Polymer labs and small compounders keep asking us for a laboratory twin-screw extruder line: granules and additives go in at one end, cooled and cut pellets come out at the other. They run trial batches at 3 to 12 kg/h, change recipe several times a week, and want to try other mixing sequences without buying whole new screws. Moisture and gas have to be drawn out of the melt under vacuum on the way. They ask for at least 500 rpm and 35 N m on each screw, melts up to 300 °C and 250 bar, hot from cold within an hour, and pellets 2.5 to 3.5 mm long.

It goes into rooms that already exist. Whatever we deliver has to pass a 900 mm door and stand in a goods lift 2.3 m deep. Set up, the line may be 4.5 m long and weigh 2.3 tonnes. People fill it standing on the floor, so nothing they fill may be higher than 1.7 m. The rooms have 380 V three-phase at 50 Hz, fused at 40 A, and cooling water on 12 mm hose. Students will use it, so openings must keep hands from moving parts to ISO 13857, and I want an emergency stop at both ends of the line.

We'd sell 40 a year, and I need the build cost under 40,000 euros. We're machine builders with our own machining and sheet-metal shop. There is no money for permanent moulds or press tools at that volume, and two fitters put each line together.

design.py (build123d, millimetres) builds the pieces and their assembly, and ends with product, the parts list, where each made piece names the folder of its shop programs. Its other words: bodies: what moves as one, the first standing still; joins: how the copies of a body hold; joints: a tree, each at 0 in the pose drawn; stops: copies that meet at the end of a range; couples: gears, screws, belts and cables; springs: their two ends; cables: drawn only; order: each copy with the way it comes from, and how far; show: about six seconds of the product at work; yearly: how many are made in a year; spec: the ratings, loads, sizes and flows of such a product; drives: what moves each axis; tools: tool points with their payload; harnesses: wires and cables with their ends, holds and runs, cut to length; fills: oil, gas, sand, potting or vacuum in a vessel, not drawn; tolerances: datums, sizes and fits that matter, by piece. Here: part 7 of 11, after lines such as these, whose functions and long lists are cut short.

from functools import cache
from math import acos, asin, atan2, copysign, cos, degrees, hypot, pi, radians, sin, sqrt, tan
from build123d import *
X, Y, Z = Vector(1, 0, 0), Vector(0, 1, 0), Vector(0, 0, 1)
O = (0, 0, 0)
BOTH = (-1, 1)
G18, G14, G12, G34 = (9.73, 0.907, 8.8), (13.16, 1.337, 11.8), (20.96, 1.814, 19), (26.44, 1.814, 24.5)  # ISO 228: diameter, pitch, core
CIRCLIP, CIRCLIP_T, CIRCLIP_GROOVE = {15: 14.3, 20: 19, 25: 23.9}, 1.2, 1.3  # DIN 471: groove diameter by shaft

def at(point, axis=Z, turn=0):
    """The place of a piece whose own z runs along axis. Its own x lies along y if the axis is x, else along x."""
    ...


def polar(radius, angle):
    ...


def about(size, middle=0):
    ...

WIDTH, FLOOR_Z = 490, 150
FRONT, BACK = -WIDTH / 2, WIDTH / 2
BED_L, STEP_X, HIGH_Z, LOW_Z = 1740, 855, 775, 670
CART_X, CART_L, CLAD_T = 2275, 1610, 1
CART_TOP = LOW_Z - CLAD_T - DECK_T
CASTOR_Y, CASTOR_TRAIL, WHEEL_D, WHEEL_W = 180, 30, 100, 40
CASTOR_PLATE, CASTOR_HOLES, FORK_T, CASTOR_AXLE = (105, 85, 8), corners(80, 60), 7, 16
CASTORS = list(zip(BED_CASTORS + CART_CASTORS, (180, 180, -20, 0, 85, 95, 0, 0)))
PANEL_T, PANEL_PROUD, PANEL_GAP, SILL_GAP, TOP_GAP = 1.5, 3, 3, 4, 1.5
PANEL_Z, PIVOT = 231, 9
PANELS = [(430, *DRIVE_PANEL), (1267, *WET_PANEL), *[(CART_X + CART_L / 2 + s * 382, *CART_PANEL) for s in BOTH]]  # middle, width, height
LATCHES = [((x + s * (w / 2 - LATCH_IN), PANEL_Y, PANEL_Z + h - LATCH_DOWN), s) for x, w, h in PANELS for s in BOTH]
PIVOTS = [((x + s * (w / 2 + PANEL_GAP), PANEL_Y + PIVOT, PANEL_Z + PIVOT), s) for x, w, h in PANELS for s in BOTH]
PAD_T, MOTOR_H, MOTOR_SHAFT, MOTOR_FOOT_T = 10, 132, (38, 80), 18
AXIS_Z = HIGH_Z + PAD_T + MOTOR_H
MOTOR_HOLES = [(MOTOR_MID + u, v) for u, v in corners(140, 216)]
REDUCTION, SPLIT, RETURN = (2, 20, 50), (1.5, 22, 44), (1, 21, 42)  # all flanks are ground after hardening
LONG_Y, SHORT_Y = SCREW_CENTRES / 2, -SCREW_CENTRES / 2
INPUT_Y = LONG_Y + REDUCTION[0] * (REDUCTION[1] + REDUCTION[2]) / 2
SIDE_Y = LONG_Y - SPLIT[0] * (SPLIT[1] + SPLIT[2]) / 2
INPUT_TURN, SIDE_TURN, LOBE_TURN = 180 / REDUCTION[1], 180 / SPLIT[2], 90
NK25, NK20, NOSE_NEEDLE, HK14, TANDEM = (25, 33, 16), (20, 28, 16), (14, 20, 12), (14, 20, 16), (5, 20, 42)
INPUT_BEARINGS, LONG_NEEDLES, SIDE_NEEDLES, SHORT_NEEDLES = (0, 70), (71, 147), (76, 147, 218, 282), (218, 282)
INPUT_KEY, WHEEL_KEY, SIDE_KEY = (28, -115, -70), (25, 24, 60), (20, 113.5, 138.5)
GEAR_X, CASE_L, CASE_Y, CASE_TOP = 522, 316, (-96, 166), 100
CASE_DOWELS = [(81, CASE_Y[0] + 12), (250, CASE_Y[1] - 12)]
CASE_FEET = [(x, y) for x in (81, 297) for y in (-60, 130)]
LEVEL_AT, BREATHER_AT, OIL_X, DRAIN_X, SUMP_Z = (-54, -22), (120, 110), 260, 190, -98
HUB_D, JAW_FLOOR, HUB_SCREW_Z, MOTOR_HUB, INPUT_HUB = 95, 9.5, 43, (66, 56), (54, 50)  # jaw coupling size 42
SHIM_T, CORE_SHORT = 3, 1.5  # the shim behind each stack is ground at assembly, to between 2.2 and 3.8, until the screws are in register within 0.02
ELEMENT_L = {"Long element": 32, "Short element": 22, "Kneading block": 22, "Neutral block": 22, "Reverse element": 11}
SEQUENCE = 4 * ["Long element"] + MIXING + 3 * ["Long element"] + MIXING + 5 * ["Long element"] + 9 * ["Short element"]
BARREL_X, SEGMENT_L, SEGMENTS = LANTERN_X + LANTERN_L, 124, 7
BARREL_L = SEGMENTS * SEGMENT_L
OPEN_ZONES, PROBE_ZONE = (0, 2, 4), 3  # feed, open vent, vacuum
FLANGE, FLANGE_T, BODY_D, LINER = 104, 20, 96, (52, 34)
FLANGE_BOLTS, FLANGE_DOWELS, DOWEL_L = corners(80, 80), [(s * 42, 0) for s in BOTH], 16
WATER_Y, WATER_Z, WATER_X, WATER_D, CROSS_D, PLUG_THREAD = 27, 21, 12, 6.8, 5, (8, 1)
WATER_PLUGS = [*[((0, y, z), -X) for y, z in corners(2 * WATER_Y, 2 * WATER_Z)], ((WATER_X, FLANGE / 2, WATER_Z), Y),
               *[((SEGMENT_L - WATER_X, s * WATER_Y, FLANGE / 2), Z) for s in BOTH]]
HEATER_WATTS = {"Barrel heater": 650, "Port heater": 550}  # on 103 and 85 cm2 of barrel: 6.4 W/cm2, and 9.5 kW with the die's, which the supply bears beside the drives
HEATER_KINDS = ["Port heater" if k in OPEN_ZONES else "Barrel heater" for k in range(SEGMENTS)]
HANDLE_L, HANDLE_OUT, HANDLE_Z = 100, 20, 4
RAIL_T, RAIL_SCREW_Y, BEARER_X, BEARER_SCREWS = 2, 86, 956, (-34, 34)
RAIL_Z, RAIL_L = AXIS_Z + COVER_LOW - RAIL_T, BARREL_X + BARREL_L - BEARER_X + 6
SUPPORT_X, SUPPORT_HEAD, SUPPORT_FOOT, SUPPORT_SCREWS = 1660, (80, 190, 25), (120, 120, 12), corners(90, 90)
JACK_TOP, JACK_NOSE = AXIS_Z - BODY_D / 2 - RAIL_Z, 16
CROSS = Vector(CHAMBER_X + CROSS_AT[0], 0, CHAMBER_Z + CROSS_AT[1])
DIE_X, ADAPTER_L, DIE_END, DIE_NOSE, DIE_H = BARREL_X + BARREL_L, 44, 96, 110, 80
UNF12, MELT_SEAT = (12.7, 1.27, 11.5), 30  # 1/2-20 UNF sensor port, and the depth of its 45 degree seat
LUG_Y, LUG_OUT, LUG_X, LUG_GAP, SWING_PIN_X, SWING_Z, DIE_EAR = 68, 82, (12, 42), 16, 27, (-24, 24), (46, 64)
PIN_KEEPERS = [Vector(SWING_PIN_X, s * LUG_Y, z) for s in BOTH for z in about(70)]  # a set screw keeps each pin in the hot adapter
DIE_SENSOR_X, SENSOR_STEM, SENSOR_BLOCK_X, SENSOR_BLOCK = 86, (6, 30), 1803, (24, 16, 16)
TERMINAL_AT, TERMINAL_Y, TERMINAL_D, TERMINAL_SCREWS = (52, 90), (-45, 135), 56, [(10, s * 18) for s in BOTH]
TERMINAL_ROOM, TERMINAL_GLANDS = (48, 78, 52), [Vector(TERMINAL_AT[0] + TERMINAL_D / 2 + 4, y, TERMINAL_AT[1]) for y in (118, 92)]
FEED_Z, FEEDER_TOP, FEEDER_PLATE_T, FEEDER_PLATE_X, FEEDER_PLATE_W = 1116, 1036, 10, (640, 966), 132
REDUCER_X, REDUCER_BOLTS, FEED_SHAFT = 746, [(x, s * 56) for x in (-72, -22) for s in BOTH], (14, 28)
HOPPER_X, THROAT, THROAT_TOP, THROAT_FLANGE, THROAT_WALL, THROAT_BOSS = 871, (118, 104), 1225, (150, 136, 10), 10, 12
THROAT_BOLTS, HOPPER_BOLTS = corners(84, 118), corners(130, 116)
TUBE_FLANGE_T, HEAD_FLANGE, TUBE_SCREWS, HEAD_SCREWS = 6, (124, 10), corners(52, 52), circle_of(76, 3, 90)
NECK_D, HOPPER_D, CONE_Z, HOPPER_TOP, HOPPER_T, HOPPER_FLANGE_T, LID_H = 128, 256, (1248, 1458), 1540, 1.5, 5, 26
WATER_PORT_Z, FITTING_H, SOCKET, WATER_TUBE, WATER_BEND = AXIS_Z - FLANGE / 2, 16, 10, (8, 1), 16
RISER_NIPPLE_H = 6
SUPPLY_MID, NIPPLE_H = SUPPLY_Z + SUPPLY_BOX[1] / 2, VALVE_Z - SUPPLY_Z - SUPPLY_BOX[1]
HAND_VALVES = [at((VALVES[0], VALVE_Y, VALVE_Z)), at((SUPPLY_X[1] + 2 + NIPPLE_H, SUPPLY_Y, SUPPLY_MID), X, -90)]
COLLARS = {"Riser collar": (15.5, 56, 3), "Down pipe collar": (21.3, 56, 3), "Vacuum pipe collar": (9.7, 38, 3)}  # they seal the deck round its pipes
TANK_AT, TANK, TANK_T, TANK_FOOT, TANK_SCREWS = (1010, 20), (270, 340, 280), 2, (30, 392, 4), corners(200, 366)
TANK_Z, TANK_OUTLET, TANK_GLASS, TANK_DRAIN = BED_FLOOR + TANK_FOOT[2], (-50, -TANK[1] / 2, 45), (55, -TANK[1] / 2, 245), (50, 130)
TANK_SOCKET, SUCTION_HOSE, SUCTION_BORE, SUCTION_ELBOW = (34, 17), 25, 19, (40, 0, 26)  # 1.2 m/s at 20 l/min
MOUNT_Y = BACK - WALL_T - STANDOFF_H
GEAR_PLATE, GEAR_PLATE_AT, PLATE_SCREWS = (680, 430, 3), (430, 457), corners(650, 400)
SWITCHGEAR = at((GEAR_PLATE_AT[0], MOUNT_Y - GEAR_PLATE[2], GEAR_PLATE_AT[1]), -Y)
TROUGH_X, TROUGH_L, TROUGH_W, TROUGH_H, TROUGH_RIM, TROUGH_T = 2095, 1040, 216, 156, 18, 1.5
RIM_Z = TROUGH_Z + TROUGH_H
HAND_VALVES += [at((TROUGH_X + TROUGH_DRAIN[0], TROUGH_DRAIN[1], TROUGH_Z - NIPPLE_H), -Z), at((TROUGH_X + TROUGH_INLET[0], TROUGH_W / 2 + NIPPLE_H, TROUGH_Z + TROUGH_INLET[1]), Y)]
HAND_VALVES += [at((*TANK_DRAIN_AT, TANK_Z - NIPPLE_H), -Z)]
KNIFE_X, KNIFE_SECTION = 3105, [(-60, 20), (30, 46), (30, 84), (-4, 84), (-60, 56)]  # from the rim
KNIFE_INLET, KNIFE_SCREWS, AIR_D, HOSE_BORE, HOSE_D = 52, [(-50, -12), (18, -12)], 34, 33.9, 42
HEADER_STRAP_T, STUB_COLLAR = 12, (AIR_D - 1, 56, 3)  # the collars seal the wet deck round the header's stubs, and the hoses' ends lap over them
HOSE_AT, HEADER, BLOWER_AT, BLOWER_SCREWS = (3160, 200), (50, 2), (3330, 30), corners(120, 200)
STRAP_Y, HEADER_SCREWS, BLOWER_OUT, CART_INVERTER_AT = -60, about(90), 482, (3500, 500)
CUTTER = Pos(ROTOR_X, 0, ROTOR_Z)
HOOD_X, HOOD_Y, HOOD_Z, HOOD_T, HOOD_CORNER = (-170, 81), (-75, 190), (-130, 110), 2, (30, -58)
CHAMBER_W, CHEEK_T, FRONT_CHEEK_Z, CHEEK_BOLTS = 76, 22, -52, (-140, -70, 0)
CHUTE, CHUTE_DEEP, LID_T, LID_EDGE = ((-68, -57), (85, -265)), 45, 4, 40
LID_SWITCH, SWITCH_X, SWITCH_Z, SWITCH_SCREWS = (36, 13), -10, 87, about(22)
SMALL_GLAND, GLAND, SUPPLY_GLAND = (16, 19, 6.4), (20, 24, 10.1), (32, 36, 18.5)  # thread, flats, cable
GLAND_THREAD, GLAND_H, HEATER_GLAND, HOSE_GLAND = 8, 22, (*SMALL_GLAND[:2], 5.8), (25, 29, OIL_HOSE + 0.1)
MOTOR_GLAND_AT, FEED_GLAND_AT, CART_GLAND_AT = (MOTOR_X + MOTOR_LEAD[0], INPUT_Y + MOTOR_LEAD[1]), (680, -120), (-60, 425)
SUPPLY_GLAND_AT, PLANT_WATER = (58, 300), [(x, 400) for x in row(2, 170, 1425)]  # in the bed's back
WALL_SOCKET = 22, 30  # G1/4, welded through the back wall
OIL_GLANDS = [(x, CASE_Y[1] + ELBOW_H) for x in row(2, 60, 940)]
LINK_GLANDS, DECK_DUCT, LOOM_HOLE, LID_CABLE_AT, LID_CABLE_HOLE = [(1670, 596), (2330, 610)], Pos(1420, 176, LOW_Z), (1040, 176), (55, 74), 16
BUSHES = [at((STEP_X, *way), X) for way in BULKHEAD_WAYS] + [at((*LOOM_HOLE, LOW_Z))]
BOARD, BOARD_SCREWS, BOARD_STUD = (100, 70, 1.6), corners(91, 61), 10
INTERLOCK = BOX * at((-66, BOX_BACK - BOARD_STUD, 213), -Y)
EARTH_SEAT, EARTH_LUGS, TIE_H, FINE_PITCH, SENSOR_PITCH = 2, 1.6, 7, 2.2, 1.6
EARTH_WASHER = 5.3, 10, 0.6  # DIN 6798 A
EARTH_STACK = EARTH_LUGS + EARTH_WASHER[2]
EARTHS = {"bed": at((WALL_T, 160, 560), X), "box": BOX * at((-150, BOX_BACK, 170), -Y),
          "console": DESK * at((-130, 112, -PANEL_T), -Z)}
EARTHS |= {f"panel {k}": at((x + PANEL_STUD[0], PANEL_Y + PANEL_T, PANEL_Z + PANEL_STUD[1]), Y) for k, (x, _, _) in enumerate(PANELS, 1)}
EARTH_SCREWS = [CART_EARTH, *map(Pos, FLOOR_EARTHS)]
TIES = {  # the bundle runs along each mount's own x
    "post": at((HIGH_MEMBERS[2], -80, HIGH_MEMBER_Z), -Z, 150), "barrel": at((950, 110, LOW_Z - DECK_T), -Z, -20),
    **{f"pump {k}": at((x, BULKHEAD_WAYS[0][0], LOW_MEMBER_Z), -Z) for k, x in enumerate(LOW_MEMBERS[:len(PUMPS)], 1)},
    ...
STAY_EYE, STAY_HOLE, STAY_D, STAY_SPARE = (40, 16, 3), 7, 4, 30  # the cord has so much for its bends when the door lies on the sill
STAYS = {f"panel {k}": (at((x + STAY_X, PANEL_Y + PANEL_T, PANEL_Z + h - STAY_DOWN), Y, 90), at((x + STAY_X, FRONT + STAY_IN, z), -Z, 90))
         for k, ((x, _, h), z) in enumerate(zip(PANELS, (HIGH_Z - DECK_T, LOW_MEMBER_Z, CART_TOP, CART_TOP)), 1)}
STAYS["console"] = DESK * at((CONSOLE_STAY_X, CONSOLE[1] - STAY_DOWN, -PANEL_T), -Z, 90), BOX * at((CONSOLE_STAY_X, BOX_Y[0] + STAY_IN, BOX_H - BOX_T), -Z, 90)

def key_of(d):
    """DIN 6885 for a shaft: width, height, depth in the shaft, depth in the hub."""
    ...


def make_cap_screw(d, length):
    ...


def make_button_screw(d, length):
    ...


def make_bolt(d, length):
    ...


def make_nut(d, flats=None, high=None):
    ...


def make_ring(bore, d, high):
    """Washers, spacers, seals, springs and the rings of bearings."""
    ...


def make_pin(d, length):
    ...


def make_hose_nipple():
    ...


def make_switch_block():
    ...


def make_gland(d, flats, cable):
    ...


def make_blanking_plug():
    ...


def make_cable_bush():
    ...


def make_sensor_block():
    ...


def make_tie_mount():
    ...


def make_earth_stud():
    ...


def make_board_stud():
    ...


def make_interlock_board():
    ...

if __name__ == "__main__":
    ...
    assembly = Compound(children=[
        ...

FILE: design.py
        CUTTER * at((SWITCH_X, CHAMBER_W / 2, SWITCH_Z), -Y) * make_switch_block(),  # Lid switch-1
        *[CUTTER * at((SWITCH_X + x, CHAMBER_W / 2 - LID_SWITCH[1], SWITCH_Z), -Y) * make_button_screw(4, 20) for x in SWITCH_SCREWS],  # Lid switch screw
        CUTTER * at((SWITCH_X, LID_EDGE - 11, HOOD_Z[1]), -Z) * make_switch_block(),  # Lid magnet-1
        *[CUTTER * at((SWITCH_X + x, LID_EDGE - 11, HOOD_Z[1] - LID_SWITCH[1]), -Z) * make_button_screw(4, 16) for x in SWITCH_SCREWS],  # Long button screw
        Pos(*MOTOR_GLAND_AT, HIGH_Z) * make_gland(*GLAND),  # Gland-1
        at((CART_X, *CART_GLAND_AT), -X) * make_blanking_plug(),  # Blanking plug-1
        *[place * make_cable_bush() for place in BUSHES],  # Cable bush
        *[Pos(*p, LOW_Z) * make_gland(*HOSE_GLAND) for p in OIL_GLANDS],  # Hose gland
        Pos(*FEED_GLAND_AT, HIGH_Z) * make_gland(*SMALL_GLAND),  # Small gland-1
        at((SUPPLY_GLAND_AT[0], BACK, SUPPLY_GLAND_AT[1]), Y) * make_gland(*SUPPLY_GLAND),  # Supply gland-1
        *[at((x, y, z), way) * make_hose_nipple() for y, way in ((MOUNT_Y + WALL_SOCKET[1], Y), (MOUNT_Y, -Y)) for x, z in PLANT_WATER],  # Water nipple
        Pos(SENSOR_BLOCK_X, -RAIL_SCREW_Y, RAIL_Z) * make_sensor_block(),  # Sensor block-1
        Pos(SENSOR_BLOCK_X, -RAIL_SCREW_Y, RAIL_Z + RAIL_T) * make_button_screw(4, 8),  # Cover screw-43
        *[at((x, BACK, z), Y) * make_gland(*GLAND) for x, z in LINK_GLANDS],  # Gland
        *[place * make_tie_mount() for place in TIES.values()],  # Tie mount
        *[place * make_earth_stud() for place in EARTHS.values()],  # Earth stud
        *[place * Pos(Z=EARTH_SEAT + EARTH_LUGS) * make_ring(*EARTH_WASHER) for place in EARTHS.values()],  # Toothed washer
        *[place * Pos(Z=EARTH_SEAT + EARTH_STACK) * make_nut(5) for place in EARTHS.values()],  # Small nut
        *[place * Pos(Z=EARTH_LUGS) * make_ring(*EARTH_WASHER) for place in EARTH_SCREWS],  # Toothed washer
        *[place * Pos(Z=EARTH_STACK) * make_bolt(5, 10) for place in EARTH_SCREWS],  # Earth screw
        *[INTERLOCK * Pos(p) * make_board_stud() for p in BOARD_SCREWS],  # Board stud
        INTERLOCK * make_interlock_board(),  # Interlock board-1
        *[INTERLOCK * Pos(*p, BOARD[2]) * make_cap_screw(3, 6) for p in BOARD_SCREWS],  # Board screw
        *[Pos(GEAR_X + x, y, AXIS_Z - DOWEL_L / 2) * make_pin(8, DOWEL_L) for x, y in CASE_DOWELS],  # Barrel dowel
        *[Pos(DIE_X + x, y, AXIS_Z + FLANGE / 2 + 4) * make_cap_screw(5, 16) for x, y in TERMINAL_SCREWS],  # Flange screw
        *[Pos(TANK_AT[0] + u, TANK_AT[1] + v, TANK_Z) * make_bolt(8, 20) for u, v in TANK_SCREWS],  # Mounting bolt
        *[at((HOSE_AT[0] + x, STRAP_Y, CART_TOP - HEADER_STRAP_T), -Z) * make_bolt(8, 20) for x in HEADER_SCREWS],  # Mounting bolt
        *[SWITCHGEAR * Pos(p) * make_bolt(8, 20) for p in PLATE_SCREWS],  # Mounting bolt
        *[at((KNIFE_X + x, s * (TROUGH_W / 2 - TROUGH_T), RIM_Z + z), Y * -s) * make_nut(5) for s in BOTH for x, z in KNIFE_SCREWS],  # Small nut
    ])


def copies(piece, count, first=1):
    return [f"{piece}-{first + k}" for k in range(count)]


def made(material, finish, *names, **more):
    return {name: {"folder": name.lower().replace(" ", "_"), "material": material, "finish": finish, **more} for name in names}


def bought(name, finish, material, grams, *threads):
    return {"bought": name, "finish": finish, "material": material, "grams": grams, **({"threads": list(threads)} if threads else {})}


def standard(names):
    return {name: {"bought": size} for name, size in names.items()}


def thread(male, size, start, end):
    """size is (diameter, pitch); start and end are points, or heights on the piece's z axis."""
    start, end = [[0, 0, p] if isinstance(p, (int, float)) else list(p) for p in (start, end)]
    return {"male": male, "d": size[0], "pitch": size[1], "from": start, "to": end}


def put(names, way=Z, travel=40):
    return {"put": [names] if isinstance(names, str) else names, "from": list(Vector(way)), "travel": travel}


def led(names, *path):
    return {"put": [names] if isinstance(names, str) else names, "path": [list(Vector(move)) for move in path]}


def inside(names, place, *moves):
    """Brought in through the panel opening that lies nearest to place; moves lead from there to a clear height."""
    x = (sum((Vector(move) for move in moves), Vector(place))).X
    middle, w, _ = min(PANELS, key=lambda panel: abs(panel[0] - x))
    shift = max(middle - w / 2 + 50, min(middle + w / 2 - 50, x)) - x
    return led(names, *moves, *([X * shift] if shift else []), -Y * (WIDTH + 30))


def group(name, first, *steps):
    return {"group": name, "steps": [{"put": [first] if isinstance(first, str) else first}, *steps]}


def joined(how, first, *others):
    return [[other, first, how] for other in others]


def hinge(name, on, point, axis, limits=None, **more):
    return {"name": name, "type": "hinge", "on": on, "moves": name, "at": list(point), "axis": list(axis), **({"range": list(limits)} if limits else {}), **more}


STEEL, SHEET, STAINLESS = "mild steel S235", "steel DC01", "stainless steel 304"
GREEN, DARK, YELLOW, GREY, BLACK = "#1b2b28 paint", "#171b1d paint", "#f2c200 paint", "#b4b9bd paint", "#1a1c20 paint"
BRIGHT = "stainless steel"
pieces, bodies = {}, {"frame": []}
joins, joints, stops, couples, springs, cables, drives, tools, fills, order, closing, show, harnesses = ([] for _ in range(13))
spec = {}
# Set screws and levers go in with thread locker; plugs, pipe threads and the screws in the decks with sealant, a high-temperature one in the barrel.
# The gear case's halves, bearing cover and seal plate lie on jointing compound.

# Cabinets
CASTOR, LATCH_UNIT = "forged swivel castor with steel wheel 100 x 40 and side brake, 800 kg", "quarter-turn panel latch with detent and key lock, 26 x 96"  # two castors can carry the extruder
PANEL_NAMES = ["Drive panel-1", "Pump panel-1", "Cart panel-1", "Keypad panel-1"]
DOOR_EYE, FIXED_EYE = (dict(zip(STAYS, copies("Stay eye", 2 * len(STAYS))[k::2])) for k in (0, 1))


def stay(joint, door, roof):
    """The cord of a door that is let down; it hangs in a loop while the door is shut."""
    name, axis = joint["name"], Axis(joint["at"], joint["axis"])
    moving, fixed = [(place * Pos(Z=STAY_EYE[1] + STAY_D / 2)).position for place in STAYS[name]]
    out = -Plane(STAYS[name][0]).z_dir
    length = (axis.position + (moving - axis.position).rotate(Axis(O, axis.direction), joint["range"][1]) - fixed).length + STAY_SPARE
    low = (moving.Z + fixed.Z - length + pi * (moving - fixed).dot(out) / 2) / 2
    through = (joint["on"], fixed, -Z), (joint["on"], (fixed.X, fixed.Y, low), -Z), (name, (moving.X, moving.Y, low), Z), (name, moving, Z)
    cables.append({"d": STAY_D, "finish": "black plastic", "through": [[body, list(place), list(way)] for body, place, way in through]})
    joins.extend([[DOOR_EYE[name], door, "weld"], [FIXED_EYE[name], roof, "weld"]])
    bodies[name].append(DOOR_EYE[name])
    bodies[joint["on"]].append(FIXED_EYE[name])


pieces |= made(STEEL, GREEN, "Bed floor", "Bed front", "Bed back", "Bed left end", "Bed right end", "Bed bulkhead", "High deck", "Low deck", "Panel stop", "Loom upstand")
pieces |= made(STEEL, GREEN, "Cross member", "Drive ledge", "Pump ledge", "Castor pad", "Plate standoff") | made(STAINLESS, GREEN, "Wall socket")
pieces |= made(STEEL, DARK, "Cart floor", "Cart front", "Cart back", "Cart left end", "Cart right end", "Cart bulkhead", "Cart deck")
pieces |= made(STAINLESS, BRIGHT, "Cart top sheet") | made(STEEL, GREY, "Stay eye")  # each eye, castor pad and panel stop takes the colour of what it is welded to
pieces |= made(SHEET, YELLOW, "Drive panel", "Pump panel", "Cart panel", "Keypad panel")
pieces |= standard({"Castor bolt": "ISO4017 M10x20", "Tapping screw": "TAPPING 2.9x9.5"}) | {
    "Castor plate": bought(CASTOR, "blackened steel", STEEL, 730),
    "Castor fork": bought(CASTOR, "blackened steel", STEEL, 880),
    "Castor wheel": bought(CASTOR, "blackened steel", "steel C45", 1900),
    "Pivot screw": bought("shoulder screw ISO 7379 6 x 5, M5", "blackened steel", "alloy steel 42CrMo4", 5, thread(True, (5, 0.8), 0, -8)),
    "Latch case": bought(LATCH_UNIT, "black plastic", "zinc", 80),
    "Left latch handle": bought(LATCH_UNIT, "black plastic", "zinc", 70),
    "Right latch handle": bought(LATCH_UNIT, "black plastic", "zinc", 70),
    "Keypad": bought("clip-in inverter keypad 70 x 90, 5 V", "dark grey plastic", "ABS", 90),
    "Rating plate": bought("self-adhesive plate 150 x 55", "aluminium", "aluminium 5052-H32", 18),
}
# The cabinets are MAG welded, with fillets in the inside corners.
for unit, decks in (("Bed", ["High deck-1", "Low deck-1"]), ("Cart", ["Cart deck-1"])):
    floor, front, back, left, right, middle = [f"{unit} {wall}-1" for wall in ("floor", "front", "back", "left end", "right end", "bulkhead")]
    joins += joined("weld", floor, front, back, left, right, middle) + joined("weld", front, left, right, middle, *decks) + joined("weld", back, left, right, middle, *decks)
joins += joined("weld", "Bed front-1", *copies("Panel stop", 2)) + joined("weld", "Cart front-1", *copies("Panel stop", 2, 3)) + joined("weld", "Low deck-1", "Loom upstand-1")
joins += joined("weld", "High deck-1", *copies("Cross member", 4), "Bed left end-1", "Bed bulkhead-1") + joined("weld", "Low deck-1", *copies("Cross member", 4, 5), "Bed right end-1", "Bed bulkhead-1")
joins += joined("weld", "Bed front-1", *copies("Cross member", 8), "Drive ledge-1", "Pump ledge-1") + joined("weld", "Bed back-1", *copies("Cross member", 8), *copies("Plate standoff", 8), *copies("Wall socket", 2))
joins += joined("weld", "Bed floor-1", *copies("Castor pad", 4)) + joined("weld", "Cart floor-1", *copies("Castor pad", 4, 5)) + joined("weld", "Cart deck-1", "Cart left end-1", "Cart right end-1", "Cart bulkhead-1")
joins += joined("glue", "Cart deck-1", "Cart top sheet-1") + joined("glue", "Keypad panel-1", "Rating plate-1") + joined("snap", "Keypad panel-1", "Keypad-1")
order += [{"put": ["Bed floor-1"]}, put(copies("Castor pad", 4), -Z), put("Bed bulkhead-1"), put("Bed back-1", Y), put(copies("Plate standoff", 8) + copies("Wall socket", 2), -Y, WIDTH),
          put("Bed left end-1", -X), put("Bed right end-1", X), put("Bed front-1", -Y), put(["Drive ledge-1", "Pump ledge-1"], -Y), put(copies("Panel stop", 2), Z, 200),
          put(copies("Cross member", 8), Z, 160), put("High deck-1"), put("Low deck-1", X, 900), put("Loom upstand-1"), *[led(FIXED_EYE[f"panel {k}"], -Z * 90, -Y * 140) for k in (1, 2)]]
order += [put("Cart floor-1"), put(copies("Castor pad", 4, 5), -Z), put("Cart bulkhead-1"), put("Cart back-1", Y), put("Cart left end-1", -X), put("Cart right end-1", X), put("Cart front-1", -Y),
          put(copies("Panel stop", 2, 3), Z, 100), put("Cart deck-1"), *[led(FIXED_EYE[f"panel {k}"], -Z * 90, -Y * 140) for k in (3, 4)], put("Cart top sheet-1")]
for k, (place, turn) in enumerate(CASTORS, 1):
    spot = at((*place, WHEEL_D / 2), Z, turn)
    bodies |= {f"swivel {k}": [f"Castor fork-{k}"], f"wheel {k}": [f"Castor wheel-{k}"]}
    joints += [hinge(f"swivel {k}", "frame", (*place, FLOOR_Z - 16), Z), hinge(f"wheel {k}", f"swivel {k}", (spot * Pos(CASTOR_TRAIL)).position, Plane(spot).y_dir)]
    order += [put([f"Castor {part}-{k}" for part in ("plate", "fork", "wheel")], -Z), *[led(f"Castor bolt-{n}", -Z * 22, (0, 2 * v, 0), -Z * 90) for n, (u, v) in enumerate(CASTOR_HOLES, 4 * k - 3)]]
# The range of a panel, and of the console, ends where its face meets the sill; its cord holds it if it is leant on, or slips off its pivots.
sill = PIVOT - PANEL_PROUD, PIVOT + SILL_GAP
PANEL_OPEN = round(90 + degrees(atan2(sill[1], sill[0]) - asin(PIVOT / hypot(*sill))), 1)
TIE = dict(zip(TIES, copies("Tie mount", len(TIES))))
STUD, STUD_WASHER, STUD_NUT = (dict(zip(EARTHS, copies(piece, len(EARTHS)))) for piece in ("Earth stud", "Toothed washer", "Small nut"))
earth_screws = [group(f"earth screw {k}", f"Earth screw-{k}", put(f"Toothed washer-{len(EARTHS) + k}", -Plane(place).z_dir)) for k, place in enumerate(EARTH_SCREWS, 1)]
keypad_steps = [put(["Keypad-1", "Rating plate-1", "Speed dial-1"], -Y, 60), put(["Button nut-8", TIE["keypad"]], Y, 60)]
for k, panel in enumerate(PANEL_NAMES, 1):
    pair, pivot = (2 * k - 1, 2 * k), PIVOTS[2 * k - 1][0]
    bodies[f"panel {k}"] = [panel, *copies("Latch case", 2, pair[0]), *copies("Tapping screw", 4, 4 * k - 3), *[part[f"panel {k}"] for part in (STUD, STUD_WASHER, STUD_NUT)]]
    joins += joined("weld", panel, STUD[f"panel {k}"])
    order += [earth_screws[k], led(f"@earth screw {k + 1}", Z * 90, -Y * 100)]
    closing += [group(f"panel {k}", panel, *[put(part[f"panel {k}"], Y) for part in (DOOR_EYE, STUD, STUD_WASHER, STUD_NUT)], *(keypad_steps if k == 4 else []))]
    joints += [hinge(f"panel {k}", "frame", pivot, X, (0, PANEL_OPEN), after={f"latch {n}": 90 for n in pair}, holds_by="hand")]
    stay(joints[-1], panel, ("High deck-1", "Cross member-5", "Cart deck-1", "Cart deck-1")[k - 1])
    stops += [{"joint": f"panel {k}", "at": PANEL_OPEN, "between": [panel, "Bed front-1" if k < 3 else "Cart front-1"]}]
    closing += [led(f"Pivot screw-{n}", X * -16 * PIVOTS[n - 1][1], -Y * 40) for n in pair]
    closing += [led(f"@panel {k}", Z * 20 - Y * 20 * tan(radians(30)), -Y * 60) | {"turn": {"at": pivot, "axis": list(X), "angle": 30}}]
    for n, handle in zip(pair, (f"Left latch handle-{k}", f"Right latch handle-{k}")):
        place, hand = LATCHES[n - 1]
        bodies[f"latch {n}"] = [handle]
        joints += [hinge(f"latch {n}", f"panel {k}", place, Y * hand, (0, 90), holds_by=[handle, f"Latch case-{n}"])]
        closing += [put([f"Latch case-{n}", handle], -Y) | {"turn": {"at": place, "axis": list(Y * hand), "angle": 90}}, put(copies("Tapping screw", 2, 2 * n - 1), -Y)]
bodies["panel 4"] += ["Keypad-1", "Rating plate-1"]

# Drive and gearbox
CASE_STEEL, ALLOY, BEARING_STEEL = "case-hardening steel 20MnCr5", "alloy steel 34CrNiMo6", "bearing steel 100Cr6"
MAIN_MOTOR, TANDEM_UNIT = "motor IEC 132S B3, 4 poles, 380 V 5.5 kW", "tandem thrust roller bearing 5 x 20 x 42, four stages"


def rings(bearing, k=1):
    return [f"{bearing} inner-{k}", f"{bearing} outer-{k}"]


def circlip(shaft):
    return bought(f"circlip DIN 471 {shaft} x {CIRCLIP_T}", "blackened steel", "spring steel", 1.5) | {"flexible": True}


def ball_bearing(piece, number):
    return standard({f"{piece} {ring}": f"BEARING {number}" for ring in ("inner", "outer")})


def hub_thread(bore, boss):
    return thread(False, (8, 1.25), (boss[0] / 2, 0, HUB_SCREW_Z), (bore / 2 + key_of(bore)[3], 0, HUB_SCREW_Z))


pieces |= made(STEEL, GREEN, "Motor pad", "Gearbox pad", "Guard lug", "Guard shutter", "Guard shield") | made(SHEET, YELLOW, "Coupling guard", "Guard end", "Lantern cover")

pieces |= made("cast iron", "#2b4a47 paint", "Lower case", threads=[thread(False, G12, (0, *LEVEL_AT), (16, *LEVEL_AT))])
pieces |= made("cast iron", "#2b4a47 paint", "Upper case") | made(STEEL, "#2b4a47 paint", "Bearing cover") | made("cast iron", YELLOW, "Lantern")
pieces |= made("steel C45", "blackened steel", "Seal plate", "Thrust collar") | made("PTFE", "white plastic", "Screw packing")
pieces |= made(CASE_STEEL, "steel", "Input shaft", "Long output shaft", "Side shaft", "Short output shaft", "Reduction wheel", "Split gear") | made(ALLOY, "steel", "Spline sleeve")
pieces |= ball_bearing("Input bearing", 6206) | ball_bearing("Tail bearing", 6205) | standard({
    "Motor bolt": "ISO4017 M10x40", "Set screw": "ISO4026 M8x12", "Pin keeper screw": "ISO4026 M5x5", "Guard screw": "ISO4762 M6x12", "Case bolt": "ISO4762 M8x100",
    "Gearbox bolt": "ISO4762 M12x45", "Cap screw": "ISO4762 M6x25", "Flange screw": "ISO4762 M5x16", "Lantern bolt": "ISO4762 M10x130", "Short screw": "ISO7380 M4x6",
    "Dowel": "ISO2338 5x14"})
pieces |= {
    "Main motor": bought(MAIN_MOTOR, "#3d5068 paint", "cast iron", 67100),
    "Main motor shaft": bought(MAIN_MOTOR, "steel", "steel C45", 880),
    "Motor hub": bought("jaw coupling hub size 42, bore 38 with keyway", "blackened steel", "steel C45", 1600, hub_thread(MOTOR_SHAFT[0], MOTOR_HUB)),
    "Coupling spider": bought("jaw coupling spider size 42, 92 Shore A, 265 N m", "#c98a2b rubber", "rubber PU", 80),
    "Input hub": bought("ball-detent torque limiter with jaws size 42, bore 28 with keyway, set to 42 N m, runs free until reset", "blackened steel", "steel C45", 1750, hub_thread(INPUT_KEY[0], INPUT_HUB)),
    "Motor key": bought("parallel key DIN 6885 A 10 x 8 x 50", "steel", "steel C45", 30),
    "Input key": bought("parallel key DIN 6885 A 8 x 7 x 45", "steel", "steel C45", 19),
    "Wheel key": bought("parallel key DIN 6885 A 8 x 7 x 36", "steel", "steel C45", 15),
    "Shaft key": bought("parallel key DIN 6885 A 6 x 6 x 25", "steel", "steel C45", 7),
    "Thrust bearing": bought("thrust roller bearing 81205", "steel", BEARING_STEEL, 75),
    "Thrust bearing washer": bought("thrust roller bearing 81205", "steel", BEARING_STEEL, 38),
    "Tandem bearing inner": bought(TANDEM_UNIT, "steel", BEARING_STEEL, 18),
    "Tandem bearing outer": bought(TANDEM_UNIT, "steel", BEARING_STEEL, 65),
    "Long shaft bearing": bought("needle bearing NK 25/16", "steel", BEARING_STEEL, 33),
    "Side shaft bearing": bought("needle bearing NK 20/16", "steel", BEARING_STEEL, 27),
    "Nose bearing": bought("needle bearing HK 1412", "steel", BEARING_STEEL, 11),
    "Short shaft bearing": bought("full-complement needle bearing 14 x 20 x 16 with oil hole", "steel", BEARING_STEEL, 16),
    "Bore cap": bought("rubber-covered sealing cap 28 x 7", "black rubber", "rubber NBR", 6),
    "Input seal": bought("shaft seal 30 x 42 x 7", "black rubber", "rubber NBR", 10),
    "Output seal": bought("shaft seal 14 x 20 x 3", "black rubber", "rubber FKM", 1),
    "Oil level glass": bought("oil sight glass G1/2", "aluminium", "aluminium 6061-T6", 20, thread(True, G12, 0, -10)),
    "Breather": bought("breather plug G1/4", "brass", "brass C360", 35, thread(True, G14, 0, -10)),
    "Drain plug": bought("magnetic drain plug G1/4", "zinc steel", STEEL, 24, thread(True, G14, 0, -10)),
    "Oil nipple": bought("hose elbow G1/4 x 15", "nickel", "brass CW617N", 70, thread(True, G14, 0, -10)),
    "Wheel circlip": circlip(NK25[0]),
    "Gear circlip": circlip(NK20[0]),
    "Sleeve pin": bought("spring pin ISO 8752 2.5 x 16", "blackened steel", "spring steel", 0.4),
}
bodies |= {
    "screws": ["Long output shaft-1", "Wheel key-1", "Reduction wheel-1", "Tail bearing inner-1", "Thrust bearing washer-1", "Thrust collar-1", "Wheel circlip-1", "Spline sleeve-1", "Sleeve pin-1", "Sleeve pin-3"],
    "motor": ["Input shaft-1", "Input key-1", "Input hub-1", "Motor hub-1", "Motor key-1", "Main motor shaft-1", *copies("Set screw", 2), "Coupling spider-1", *copies("Input bearing inner", 2)],
    "side shaft": ["Side shaft-1", "Shaft key-1", "Split gear-1", *copies("Gear circlip", 2)],
    "second screw": ["Short output shaft-1", "Tandem bearing inner-1", "Spline sleeve-2", "Sleeve pin-2", "Sleeve pin-4"],
}
joints += [hinge(name, "frame", (GEAR_X + x, y, AXIS_Z), axis) for name, x, y, axis in (
    ("screws", LONG_NEEDLES[0] + 8, LONG_Y, -X), ("motor", 8, INPUT_Y, X), ("side shaft", SIDE_NEEDLES[1] + 8, SIDE_Y, X), ("second screw", SHORT_NEEDLES[0] + 8, SHORT_Y, -X))]
couples += [
    {"follows": "motor", "drive": "screws", "ratio": REDUCTION[2] / REDUCTION[1], "between": ["Input shaft-1", "Reduction wheel-1"]},
    {"follows": "side shaft", "drive": "screws", "ratio": SPLIT[1] / SPLIT[2], "between": ["Split gear-1", "Long output shaft-1"]},
    {"follows": "second screw", "drive": "side shaft", "ratio": RETURN[2] / RETURN[1], "between": ["Short output shaft-1", "Side shaft-1"]},
]
drives += [{"joint": "screws", "by": ["Main motor-1", "Main motor shaft-1"], "rated": 86, "peak": 100, "speed": 3600, "brake": False}]  # both screws, 600 rpm; the inverter holds the motor to 40 N m
joins += joined("weld", "High deck-1", "Gearbox pad-1", "Guard shutter-1", "Guard shield-1", *copies("Motor pad", 2), *copies("Guard lug", 2)) + joined("weld", "Coupling guard-1", "Guard end-1")
joins += joined("press", "Input shaft-1", *copies("Input bearing inner", 2)) + joined("press", "Input hub-1", "Coupling spider-1")
joins += joined("press", "Long output shaft-1", "Reduction wheel-1", "Tail bearing inner-1", "Thrust bearing washer-1")
joins += joined("snap", "Long output shaft-1", "Wheel circlip-1") + joined("snap", "Side shaft-1", *copies("Gear circlip", 2))
joins += [[f"Sleeve pin-{k}", holder, "press"] for k, holder in enumerate(copies("Spline sleeve", 2) + copies("Core shaft", 2), 1)]
joins += joined("press", "Short output shaft-1", "Tandem bearing inner-1") + joined("press", "Lower case-1", *copies("Barrel dowel", 2, 19))
joins += joined("press", "Bearing cover-1", "Input seal-1") + joined("press", "Seal plate-1", "Output seal-1", "Output seal-2", "Nose bearing-1")
joins += joined("press", "Lower case-1", "Dowel-1", *copies("Barrel dowel", 2, 17)) + joined("press", "Upper case-1", "Dowel-2")
# The case bolts draw the halves shut on the needle bearings' outer rings and on the cap.
order += [
    put(["Gearbox pad-1", "Guard shutter-1", "Guard shield-1", *copies("Motor pad", 2), *copies("Guard lug", 2)]),
    group("input", "Input shaft-1", put(rings("Input bearing"), -X, 140), put(rings("Input bearing", 2), X)),
    group("long output", "Long output shaft-1", put("Thrust collar-1", -X, 120), put(["Thrust bearing-1", "Thrust bearing washer-1"], -X, 120), put("Long shaft bearing-1", -X, 100),
          put("Wheel circlip-1", -X, 80), put("Wheel key-1", Y), put("Reduction wheel-1", -X, 80), put(rings("Tail bearing"), -X), put("Long shaft bearing-2", X, 240)),
    group("side", "Side shaft-1", put(copies("Side shaft bearing", 2, 2), -X, 170), put("Gear circlip-2", -X, 80), put("Shaft key-1", (0, *polar(1, SIDE_TURN))),
          put("Split gear-1", -X, 80), put("Gear circlip-1", -X), put("Side shaft bearing-1", -X), put("Side shaft bearing-4", X)),
    group("short output", "Short output shaft-1", put("Short shaft bearing-1", -X, 70), put(rings("Tandem bearing"), -X, 50), put("Short shaft bearing-2", X, 110)),
    group("seals", "Seal plate-1", put("Output seal-1", -X), put("Nose bearing-1", -X), put("Output seal-2", X)),
    group("gear train", "@long output", put("@input", Y), put("@short output", -Y), put("@side", -Y, 60)),
    group("gearbox", "Lower case-1", put("@gear train", Z, 70), put([*copies("Barrel dowel", 2, 19), "Bore cap-1"]),
          put("Upper case-1", Z, 70), put(copies("Case bolt", 8), Z, 120), put("Bearing cover-1", -X, 130), put("Input seal-1", -X, 130), put(copies("Cap screw", 6), -X),
          put([*copies("Dowel", 2), *copies("Barrel dowel", 2, 17)], X),
          put("@seals", X, 70), put(copies("Flange screw", 4), X), put("Oil level glass-1", -X), put("Breather-1"), put("Drain plug-2", X), put(["Drain plug-1", *copies("Oil nipple", 2)], Y),
          put("Input key-1", (0, *polar(1, INPUT_TURN))), put("Input hub-1", -X, 60), put("Set screw-2", (0, *polar(1, INPUT_TURN))), put("Coupling spider-1", -X)),
    put("@gearbox"), *[inside(f"Gearbox bolt-{k}", (GEAR_X + x, y, 0), -Z * 230) for k, (x, y) in enumerate(CASE_FEET, 1)],
    group("main motor", ["Main motor-1", "Main motor shaft-1"], put("Motor key-1", (0, *polar(1, INPUT_TURN))),
          put("Motor hub-1", X, 70), put("Set screw-1", (0, *polar(1, INPUT_TURN)))),
    put("@main motor", -X, 120), *[led(f"Motor bolt-{k}", Z * 42, Y * y) for k, (x, y) in enumerate(MOTOR_HOLES, 1)],
    group("guard", "Coupling guard-1", put("Guard end-1", X)), put("@guard", Z, 230), put("Guard screw-1", -Y), put("Guard screw-2", Y),
    put(copies("Spline sleeve", 2), X), put("Sleeve pin-1"), put("Sleeve pin-2", -Y), put("Lantern-1", X, 100), put(copies("Lantern bolt", 4), X, 160), put("Screw packing-1", X),
]

# Screws, barrel and die
M4, M5, M6, M8, M10, M20 = (4, 0.7), (5, 0.8), (6, 1), (8, 1.25), (10, 1.5), (20, 2.5)
BLEED_UNIT = "ball cock G1/4 with spout"
COVERS = ["Port cover-1", "Long cover-1", "Probe cover-1", "Port cover-2", "Plain cover-1", "Plain cover-2"]
pieces |= made("high-speed steel M2", "steel", *ELEMENT_L) | made("tool steel D2", "steel", "Open liner", "Closed liner")
pieces |= made("steel C45", "steel", "Open segment", "Closed segment", threads=[thread(False, G18, (WATER_X, s * WATER_Y, -FLANGE / 2), (WATER_X, s * WATER_Y, 10 - FLANGE / 2)) for s in BOTH])
pieces |= made("maraging steel 1.2709", "steel", "Core shaft", threads=[thread(False, M6, BARREL_L - CORE_SHORT, BARREL_L - 18)]) | made(ALLOY, "steel", "Screw tip", threads=[thread(True, M6, 0, -14)])
pieces |= made("tool steel D2", "steel", "Register shim")
pieces |= made("tool steel P20", "#6e5448 steel", "Die adapter") | made("tool steel P20", "steel", "Strand die", "Breaker plate")
pieces |= made(STAINLESS, BRIGHT, "Port stack", "Vent stack", "Vent grille", "Vacuum pipe", "Port cover", "Long cover", "Probe cover", "Plain cover", "Cover end", "Front cover rail", "Rear cover rail")
pieces |= made("ceramic fibre board", "#e8e4da plastic", "Cover lining", "Long cover lining")
pieces |= made("rubber FKM", "black rubber", "Vent seal") | made("steel C45", "blackened steel", "Vacuum chamber", "Vent lid", "Rail bearer") | made(STEEL, GREEN, "Support foot", "Support post")
pieces |= made(STEEL, YELLOW, "Support head", threads=[thread(False, M20, 0, -SUPPORT_HEAD[2])]) | made("bronze CuSn12", "bronze", "Support jack", threads=[thread(True, M20, JACK_TOP - JACK_NOSE, -30)])
pieces |= standard({
    "Barrel bolt": "ISO4762 M10x35", "Barrel dowel": "ISO2338 8x16", "Heater screw": "ISO4762 M6x16", "Stack screw": "ISO4762 M5x75",
    "Chamber screw": "ISO4762 M5x120", "Cover screw": "ISO7380 M4x8", "Long cap screw": "ISO4017 M6x35", "Jack nut": "ISO4035 M20",
    "Foot screw": "ISO4762 M8x25", "Breaker pin": "ISO2338 3x8", "Head screw": "ISO4762 M5x20"})
pieces |= {
    **{kind: bought(f"cast copper half-shell heater 220 V {watts} W", "copper", "copper", grams) for (kind, watts), grams in zip(HEATER_WATTS.items(), (1400, 1200))},
    "Water plug": bought("taper pipe plug DIN 906 M8 x 1", "steel", STEEL, 2.4, thread(True, PLUG_THREAD, 0, -8)),
    "Cover handle": bought("bow handle 8 x 100, M4", BRIGHT, STAINLESS, 50, *[thread(False, M4, (x, 0, 0), (x, 0, 9)) for x in about(HANDLE_L)]),
    "Die heater": bought("plate heater 220 V 500 W", BRIGHT, STAINLESS, 320),
    "Zone thermocouple": bought("spring-loaded twin thermocouple type K, M8", BRIGHT, STAINLESS, 12, thread(True, M8, 0, -8)),
    "Long thermocouple": bought("spring-loaded twin thermocouple type K, M8, stem 120", "steel", STAINLESS, 60, thread(True, M8, 0, -8)),
    "Pressure transducer": bought("melt pressure transducer 350 bar, 1/2-20 UNF, 24 V", BRIGHT, STAINLESS, 450, thread(True, UNF12, 0, -23)),
    "Melt thermocouple": bought("melt thermocouple type K, 1/2-20 UNF", BRIGHT, STAINLESS, 120, thread(True, UNF12, 0, -23)),
    "Melt screen": bought("extruder screen pack 26, 20/60/20 mesh", BRIGHT, STAINLESS, 1.2),
    "Port gasket": bought("graphite gasket with steel insert 60 x 46 x 1, seats at 15 N/mm2", "dark grey plastic", "graphite", 2.5),
    "Knurled screw": bought("knurled screw DIN 464 M5 x 20", "blackened steel", STAINLESS, 17, thread(True, M5, 0, -20)),
    "Sight glass": bought("screw-in sight glass G3/4", BRIGHT, STAINLESS, 80, thread(True, G34, 0, -10)),
    "Vacuum cross": bought("cross G1/4 with compression end 10", BRIGHT, STAINLESS, 190, thread(True, G14, (-20, 0, 0), (-30, 0, 0)), thread(False, G14, 22, 11), thread(False, G14, (0, -18, 0), (0, -7, 0))),
    "Vacuum gauge": bought("vacuum gauge 40, G1/4", "chrome", STAINLESS, 90, thread(True, G14, 0, -10)),
    "Bleed cock": bought(BLEED_UNIT, "chrome", "brass CW617N", 110, thread(True, G14, O, (0, 10, 0))),
    "Bleed lever": bought(BLEED_UNIT, "chrome", STEEL, 25),
    "Swing pin": bought("hardened dowel pin ISO 8734 10 x 32", "steel", BEARING_STEEL, 20),
    "Swing bolt": bought("eye bolt DIN 444 M10 x 55, 8.8", "blackened steel", "bolt steel 23MnB4", 48, thread(True, M10, (55, 0, 0), (25, 0, 0))),
    "Die nut": bought("collar nut DIN 6331 M10", "blackened steel", "steel C45", 22, thread(False, M10, 0, 15)),
    "Heater terminal housing": bought("terminal housing for heaters, 250 V 16 A", "grey paint", "aluminium A380", 520,
                                      thread(False, (32, 1.5), (TERMINAL_AT[0], TERMINAL_Y[0], TERMINAL_AT[1]), (TERMINAL_AT[0], TERMINAL_Y[0] + 14, TERMINAL_AT[1])),
                                      *[thread(False, (SMALL_GLAND[0], 1.5), mouth, mouth - X * GLAND_THREAD) for mouth in TERMINAL_GLANDS]),
    "Heater gland": bought("brass cable gland M16 x 1.5, silicone seal", "nickel", "brass CW617N", 22, thread(True, (SMALL_GLAND[0], 1.5), 0, -GLAND_THREAD)),
    "Heater plug": bought("ceramic high-temperature plug 250 V 16 A", "#7d5648 plastic", "ceramic", 160, thread(True, (32, 1.5), 0, -12)),
}
stacked = [copies(name, 2, 2 * SEQUENCE[:k].count(name) + 1) for k, name in enumerate(SEQUENCE)]
FRONT_HEATERS, REAR_HEATERS = ([f"{kind}-{2 * HEATER_KINDS[:k].count(kind) + n}" for k, kind in enumerate(HEATER_KINDS)] for n in (1, 2))  # they go on with heat-transfer paste
for k, body in enumerate(("screws", "second screw")):
    bodies[body] += [f"Core shaft-{k + 1}", f"Register shim-{k + 1}", *[pair[k] for pair in stacked], f"Screw tip-{k + 1}"]
behind = "Lantern-1"
for k in range(SEGMENTS):
    kind = "Open" if k in OPEN_ZONES else "Closed"
    n = sum((zone in OPEN_ZONES) == (k in OPEN_ZONES) for zone in range(k + 1))
    plugs = copies("Water plug", len(WATER_PLUGS), k * len(WATER_PLUGS) + 1)
    joins += joined("press", f"{kind} segment-{n}", f"{kind} liner-{n}") + joined("press", behind, *copies("Barrel dowel", 2, 2 * k + 1))
    behind = f"{kind} segment-{n}"
    order += [group(f"zone {k + 1}", f"{kind} segment-{n}", put(f"{kind} liner-{n}", X, 130), put(plugs[:4], -X), put(plugs[4], Y), put(plugs[5:])),
              put(copies("Barrel dowel", 2, 2 * k + 1), X), put(f"@zone {k + 1}", X),
              *[led(copies("Barrel bolt", 2, 4 * k + 2 + s), X * 40, Y * s * 60) for s in BOTH]]
bodies |= {"die": ["Strand die-1", *copies("Swing bolt", 2, 3), *copies("Die nut", 2, 3), "Zone thermocouple-7", *copies("Die heater", 2), *copies("Head screw", 4)], "bleed": ["Bleed lever-1"]}
for k, z in enumerate(SWING_Z, 1):
    bodies |= {f"swing bolt {k}": [f"Swing bolt-{k}"], f"die nut {k}": [f"Die nut-{k}"]}
    joints += [hinge(f"swing bolt {k}", "frame", (DIE_X + SWING_PIN_X, -LUG_Y, AXIS_Z + z), -Z, (0, 150), after={f"die nut {k}": 1440}, holds_by="hand"),
               hinge(f"die nut {k}", f"swing bolt {k}", (DIE_X + DIE_EAR[1], -LUG_Y, AXIS_Z + z), X, (0, 4500), type="screw", pitch=M10[1], comes_out=True)]
joints += [hinge("die", "frame", (DIE_X + SWING_PIN_X, LUG_Y, AXIS_Z + SWING_Z[1]), Z, (0, 90), holds_by="hand", after={"die nut 1": 1440, "die nut 2": 1440, "swing bolt 1": 90, "swing bolt 2": 90}),
           hinge("bleed", "frame", CROSS + Vector(0, -34, 12), -Z, (0, 90), holds_by=["Bleed lever-1", "Bleed cock-1"])]
stops += [{"joint": "die", "at": angle, "between": ["Strand die-1", other]} for angle, other in ((0, "Breaker plate-1"), (90, "Die adapter-1"))]
joins += joined("press", behind, *copies("Barrel dowel", 2, 2 * SEGMENTS + 1))
joins += joined("press", "Die adapter-1", "Breaker pin-1", *copies("Swing pin", 4)) + joined("weld", "Support post-1", "Support foot-1", "Support head-1")
joins += joined("weld", COVERS[0], "Cover end-1") + joined("weld", COVERS[-1], "Cover end-2") + joined("rests", "Front cover rail-1", *COVERS) + joined("rests", "Rear cover rail-1", *COVERS)
supply_tubes = ["Feed zone tube-1", *copies("Supply tube", SEGMENTS - 1)]
order += [
    group("support", "Support foot-1", put("Support post-1"), put("Support head-1"), group("jack", "Support jack-1", put("Jack nut-1", -Z, 50)), put("@jack")),
    put("@support", Y, 200), *[led(f"Foot screw-{k}", Z * 30, Y * 6 * v) for k, (u, v) in enumerate(SUPPORT_SCREWS, 1)],
    *[group(f"screw {n + 1}", f"Core shaft-{n + 1}", put(f"Register shim-{n + 1}", X, BARREL_L + 10),
            *[put(pair[n], X, sum(ELEMENT_L[name] for name in SEQUENCE[k:]) + 5) for k, pair in enumerate(stacked)], put(f"Screw tip-{n + 1}", X)) for n in (0, 1)],
    group("screw pair", "@screw 1", put("@screw 2", -Y)),
    put("@screw pair", X, 950), led("Sleeve pin-3", Z * 20, Y * 80), put("Sleeve pin-4", -Y, 80),
    put("Lantern cover-1", -Y), put(copies("Short screw", 3), -Y), put("Lantern cover-2", Y), put(copies("Short screw", 3, 4), Y),
    put(copies("Barrel dowel", 2, 15), X), put("Die adapter-1", X), put(copies("Barrel bolt", 4, 29), X, 70), put("Breaker pin-1", X),
    group("screen pack", "Breaker plate-1", put("Melt screen-1", -X)), put("@screen pack", X),
    group("die head", "Strand die-1", put("Zone thermocouple-7", -Y), put("Die heater-1", -Z), put(copies("Head screw", 2), -Z), put("Die heater-2"), put(copies("Head screw", 2, 3))),
    put(copies("Swing bolt", 2, 3), Y), put("@die head", X, 60), put(copies("Swing bolt", 2), -Y), put(copies("Swing pin", 4)[::2], -Z), put(copies("Swing pin", 4)[1::2]),
    *[led(f"Pin keeper screw-{k}", -X * 15, Y * place.Y) for k, place in enumerate(PIN_KEEPERS, 1)], put(copies("Die nut", 4), X),
    put("Pressure transducer-1", Y, 60), led("Melt thermocouple-1", -Z * 50, Y * 100), put("Heater terminal housing-1"), put(copies("Flange screw", 2, 11)), put("Heater plug-1", -Y), put(copies("Heater gland", 2), X),
    put(FRONT_HEATERS, -Y, 70), put(copies("Heater screw", 14), -Y), put(REAR_HEATERS, Y, 70), put(copies("Heater screw", 14, 15), Y),
    put([*copies("Zone thermocouple", 6), "Long thermocouple-1"]), put(copies("Port gasket", 3)), put(["Port stack-1", *copies("Vent stack", 2)]), put("Vent grille-1"), put(copies("Stack screw", 8), Z, 80),
    group("tank", "Tank shell-1", put("Tank end-1", -X), put("Tank end-2", X), put([*copies("Tank foot", 2), "Weld nipple-11"], -Z), put(copies("Tank socket", 2), -Y),
          put(["Tank elbow-1", "Sight glass-2"], -Y), put("Tank lid-1")),
    inside("@tank", (*TANK_AT, 0), Z * 28, X * 60, Z * 55), put("Down pipe collar-1"), put("Down pipe-1", Z, 700), led(copies("Tube fitting", 2 * SEGMENTS), -Z * 40, -Y * 300),
    group("return", "Return manifold-1", put("Return cap-1", X), put(copies("Return tube", SEGMENTS), Y), put("Return elbow-1", -X)),
    led("@return", -Z * 20, -Y * 300) | {"aside": {"Down pipe-1": [0, 0, -45]}}, led(supply_tubes, -Z * (SOCKET + 0.5), -Y * 300),
    led("Rail bearer-1", -Z * 10, -Y * 200), led(copies("Long cap screw", 2), -Z * 40, Y * 200), put("Front cover rail-1", -Y), put("Rear cover rail-1", Y), put(copies("Cover screw", 4, 13)),
]
for k, cover in enumerate(COVERS):
    ends = [put("Cover end-1", -X)] if k == 0 else [put("Cover end-2", X)] if k == len(COVERS) - 1 else []
    linings = copies("Long cover lining", 2) if k == 1 else copies("Cover lining", 2, max(1, 2 * k - 1))
    joins += joined("glue", cover, *linings)  # high-temperature cement
    order += [group(f"cover {k + 1}", cover, *ends, put(f"Cover handle-{k + 1}", -Y), led(copies("Cover screw", 2, 2 * k + 1), Y * 15, -Z * 100),
                    *[led(lining, Y * -15 * s, -Z * 150) for lining, s in zip(linings, BOTH)]), put(f"@cover {k + 1}", Z, 260)]
order += [put("Port gasket-4"), put("Vacuum chamber-1"), put(copies("Chamber screw", 4), Z, 150), put("Vent seal-1"), put("Vent lid-1"), put("Sight glass-1"), put(copies("Knurled screw", 2)),
          put("Vacuum cross-1", X), put("Vacuum gauge-1"),
          put(["Bleed cock-1", "Bleed lever-1"], -Y), group("vacuum pipe", "Vacuum pipe-1", put("Vacuum pipe collar-1", -Z, 130)), led("@vacuum pipe", Y * 7, Z * 600)]

# Feeder
FEED_MOTOR = "cycloidal gear motor 11:1, 380 V 0.18 kW"
pieces |= made(STAINLESS, BRIGHT, "Feeder spacer", "Feeder leg", "Feed coupling", "Feed screw", "Tube flange", "Feed tube", "Hopper flange", "Hopper", "Hopper grid", "Hopper lid")
pieces |= made(STAINLESS, "blackened steel", "Tube web", "Head flange") | made("aluminium 6061-T6", "aluminium", "Discharge head") | made(STEEL, BLACK, "Feeder plate")
pieces |= made("aluminium A356", "aluminium", "Feed throat") | made("PTFE", "white plastic", "Feed bush")
pieces |= standard({"Leg screw": "ISO4762 M6x60", "Fixing bolt": "ISO4017 M6x16", "Small set screw": "ISO4026 M6x12"})
pieces |= {
    "Feed motor": bought(FEED_MOTOR, "#b9bcc4 paint", "aluminium A380", 7400),
    "Feed motor shaft": bought(FEED_MOTOR, "steel", "steel C45", 58),
    "Feed key": bought("parallel key DIN 6885 A 5 x 5 x 18", "steel", "steel C45", 3),
}
bodies |= {"feed": ["Feed screw-1", "Feed coupling-1", "Feed motor shaft-1", *copies("Feed key", 2), *copies("Small set screw", 2)], "hopper lid": ["Hopper lid-1"]}
joints += [hinge("feed", "frame", (HOPPER_X - THROAT[0] / 2, 0, FEED_Z), -X), hinge("hopper lid", "frame", (HOPPER_X, 0, HOPPER_TOP), Z, (0, 80), type="slide", loose=True)]
drives += [{"joint": "feed", "by": ["Feed motor-1", "Feed motor shaft-1"], "rated": 12, "peak": 22, "speed": 760, "brake": False}]
tools += [{"on": "Hopper-1", "at": [HOPPER_X, 0, CONE_Z[1]], "payload_kg": 6}]  # a full hopper
joins += joined("weld", "Feed tube-1", "Tube flange-1", "Head flange-1") + joined("weld", "Tube web-1", "Tube flange-1", "Head flange-1")  # TIG
joins += joined("weld", "Hopper-1", "Hopper flange-1", "Hopper grid-1") + joined("press", "Feed throat-1", "Feed bush-1")
order += [
    put(copies("Feeder spacer", 4) + copies("Feeder leg", 4)), put("Feeder plate-1"), put(copies("Cap screw", 4, 7) + copies("Leg screw", 4), Z, 70),
    group("feed tube", "Tube flange-1", put("Feed tube-1", X), put("Head flange-1", X), put("Tube web-1", -Z, 60)),
    group("throat", "Feed throat-1", put("Feed bush-1", -X), put("Feed screw-1", X, 170), put("Feed key-2"), put("Feed coupling-1", -X), put("Small set screw-2"),
          put("@feed tube", X, 110), *[led(copies("Flange screw", 2, 6 + s), X * 20, Y * s * 60) for s in BOTH], put("Discharge head-1", X),
          *[led(f"Head screw-{k}", -X * 24, (0, 3 * y, 3 * z)) for k, (y, z) in enumerate(HEAD_SCREWS, 5)]),
    put("@throat"), *[led(f"Fixing bolt-{k}", Z * 20, Y * y) for k, (x, y) in enumerate(THROAT_BOLTS, 5)],
    group("feed motor", ["Feed motor-1", "Feed motor shaft-1"], put("Feed key-1", Z, 100)), put("@feed motor", -X),
    *[led(f"Fixing bolt-{k}", Z * 16.5, Y * y) for k, (x, y) in enumerate(REDUCER_BOLTS, 1)], put("Small set screw-1"),
    group("hopper", "Hopper flange-1", put("Hopper-1"), put("Hopper grid-1", Z, 80)), put("@hopper"), *[led(f"Fixing bolt-{k}", Z * 20, Y * 2 * y) for k, (x, y) in enumerate(HOPPER_BOLTS, 9)], put("Hopper lid-1"),
]

# Barrel cooling and services
SOLENOID, HAND_VALVE = "solenoid valve G1/4 x 8, normally shut, 220 V 8 W", "ball valve G1/4 x 8"
RISER_VALVE = "lockshield angle valve with union nut G1/4 and tail pipe 16"
pieces |= made(STAINLESS, "steel", "Return tube", "Return manifold", "Feed zone tube", "Supply tube") | made(STAINLESS, DARK, "Down pipe")
pieces |= made(STAINLESS, BRIGHT, "Supply manifold", "Manifold cap", "Manifold drain cap", "Manifold strap", "Tank shell", "Tank end", "Tank foot", "Tank lid") | made(STEEL, GREEN, "Manifold saddle")
pieces |= made(STAINLESS, BRIGHT, "Weld nipple", threads=[thread(True, G14, NIPPLE_H + 9, NIPPLE_H)])
pieces |= made(STAINLESS, BRIGHT, "Riser nipple", threads=[thread(True, G14, RISER_NIPPLE_H + 9, RISER_NIPPLE_H)])
pieces |= made(STAINLESS, BRIGHT, "Tank socket", threads=[thread(False, G34, TANK_SOCKET[1], 0)]) | made("rubber EPDM", "black rubber", *COLLARS)
pieces |= standard({"Saddle screw": "ISO4762 M6x70", "Mounting bolt": "ISO4017 M8x20"})
pieces |= {
    "Tube fitting": bought("compression fitting G1/8 x 8", "nickel", "brass CW617N", 20, thread(True, G18, 0, -8)),
    "Tank elbow": bought("hose elbow G3/4 x 25", "nickel", "brass CW617N", 230, thread(True, G34, 0, -14)),
    "Return cap": bought("capillary end cap 22", "steel", STAINLESS, 18),
    "Return elbow": bought("compression elbow 22", "steel", STAINLESS, 190),
    "Solenoid valve": bought(SOLENOID, "nickel", "brass CW617N", 170, thread(False, G14, 0, 10)),
    "Valve coil": bought(SOLENOID, "#27508c plastic", "PBT-GF30", 130),
    "Hand valve": bought(HAND_VALVE, "nickel", "brass CW617N", 140, thread(False, G14, 0, 10)),
    "Valve lever": bought(HAND_VALVE, "steel", STAINLESS, 15),
    "Supply riser": bought(RISER_VALVE, "nickel", "brass CW617N", 290),
    "Riser nut": bought(RISER_VALVE, "nickel", "brass CW617N", 13, thread(False, G14, 0, 9)),
    "Water pump": bought("peripheral water pump 20 l/min with 3 bar bypass valve, 380 V 0.37 kW", "#27508c paint", "cast iron", 10000),
    "Oil pump": bought("gear oil pump 2.5 l/min with filter and 2 bar relief valve, 380 V 0.18 kW", "grey paint", "cast iron", 8500),
    "Vacuum pump": bought("rotary vane vacuum pump 10 m3/h, 380 V 0.37 kW", "dark grey paint", "cast iron", 17000),
    "Heat exchanger": bought("brazed plate heat exchanger, 20 plates, on its bracket", BRIGHT, "stainless steel 316", 2300),
    "Vacuum separator": bought("vacuum liquid separator 0.4 l, on its bracket", "aluminium", "aluminium A380", 1400),
}


def hand_valve(k):
    place = HAND_VALVES[k - 1] * at((0, -14, 24), -Y)
    bodies[f"valve {k}"] = [f"Valve lever-{k}"]
    joints.append(hinge(f"valve {k}", "frame", place.position, Plane(place).z_dir, (0, 90), holds_by=[f"Valve lever-{k}", f"Hand valve-{k}"]))
    return put([f"Hand valve-{k}", f"Valve lever-{k}"], Plane(HAND_VALVES[k - 1]).z_dir)


for k, (tube, valve) in enumerate(zip(supply_tubes, ["Hand valve-1", *copies("Solenoid valve", SEGMENTS - 1)]), 1):
    joins += joined("crimp", tube, valve, f"Tube fitting-{2 * k - 1}") + joined("crimp", f"Return tube-{k}", f"Tube fitting-{2 * k}")
joins += joined("solder", "Return manifold-1", "Return cap-1", *copies("Return tube", SEGMENTS)) + joined("crimp", "Return elbow-1", "Return manifold-1", "Down pipe-1")
joins += joined("weld", "Supply manifold-1", "Manifold cap-1", "Manifold drain cap-1", "Riser nipple-1", *copies("Weld nipple", SEGMENTS)) + joined("weld", "Manifold drain cap-1", "Weld nipple-8")
joins += joined("weld", "Tank shell-1", "Weld nipple-11", *copies("Tank socket", 2), *copies("Tank end", 2), *copies("Tank foot", 2)) + joined("rests", "Tank shell-1", "Tank lid-1")
joins += joined("crimp", "Vacuum separator-1", "Vacuum pipe-1") + joined("crimp", "Vacuum cross-1", "Vacuum pipe-1")  # compression ferrules
joins += joined("glue", "Low deck-1", *[f"{collar}-1" for collar in COLLARS])
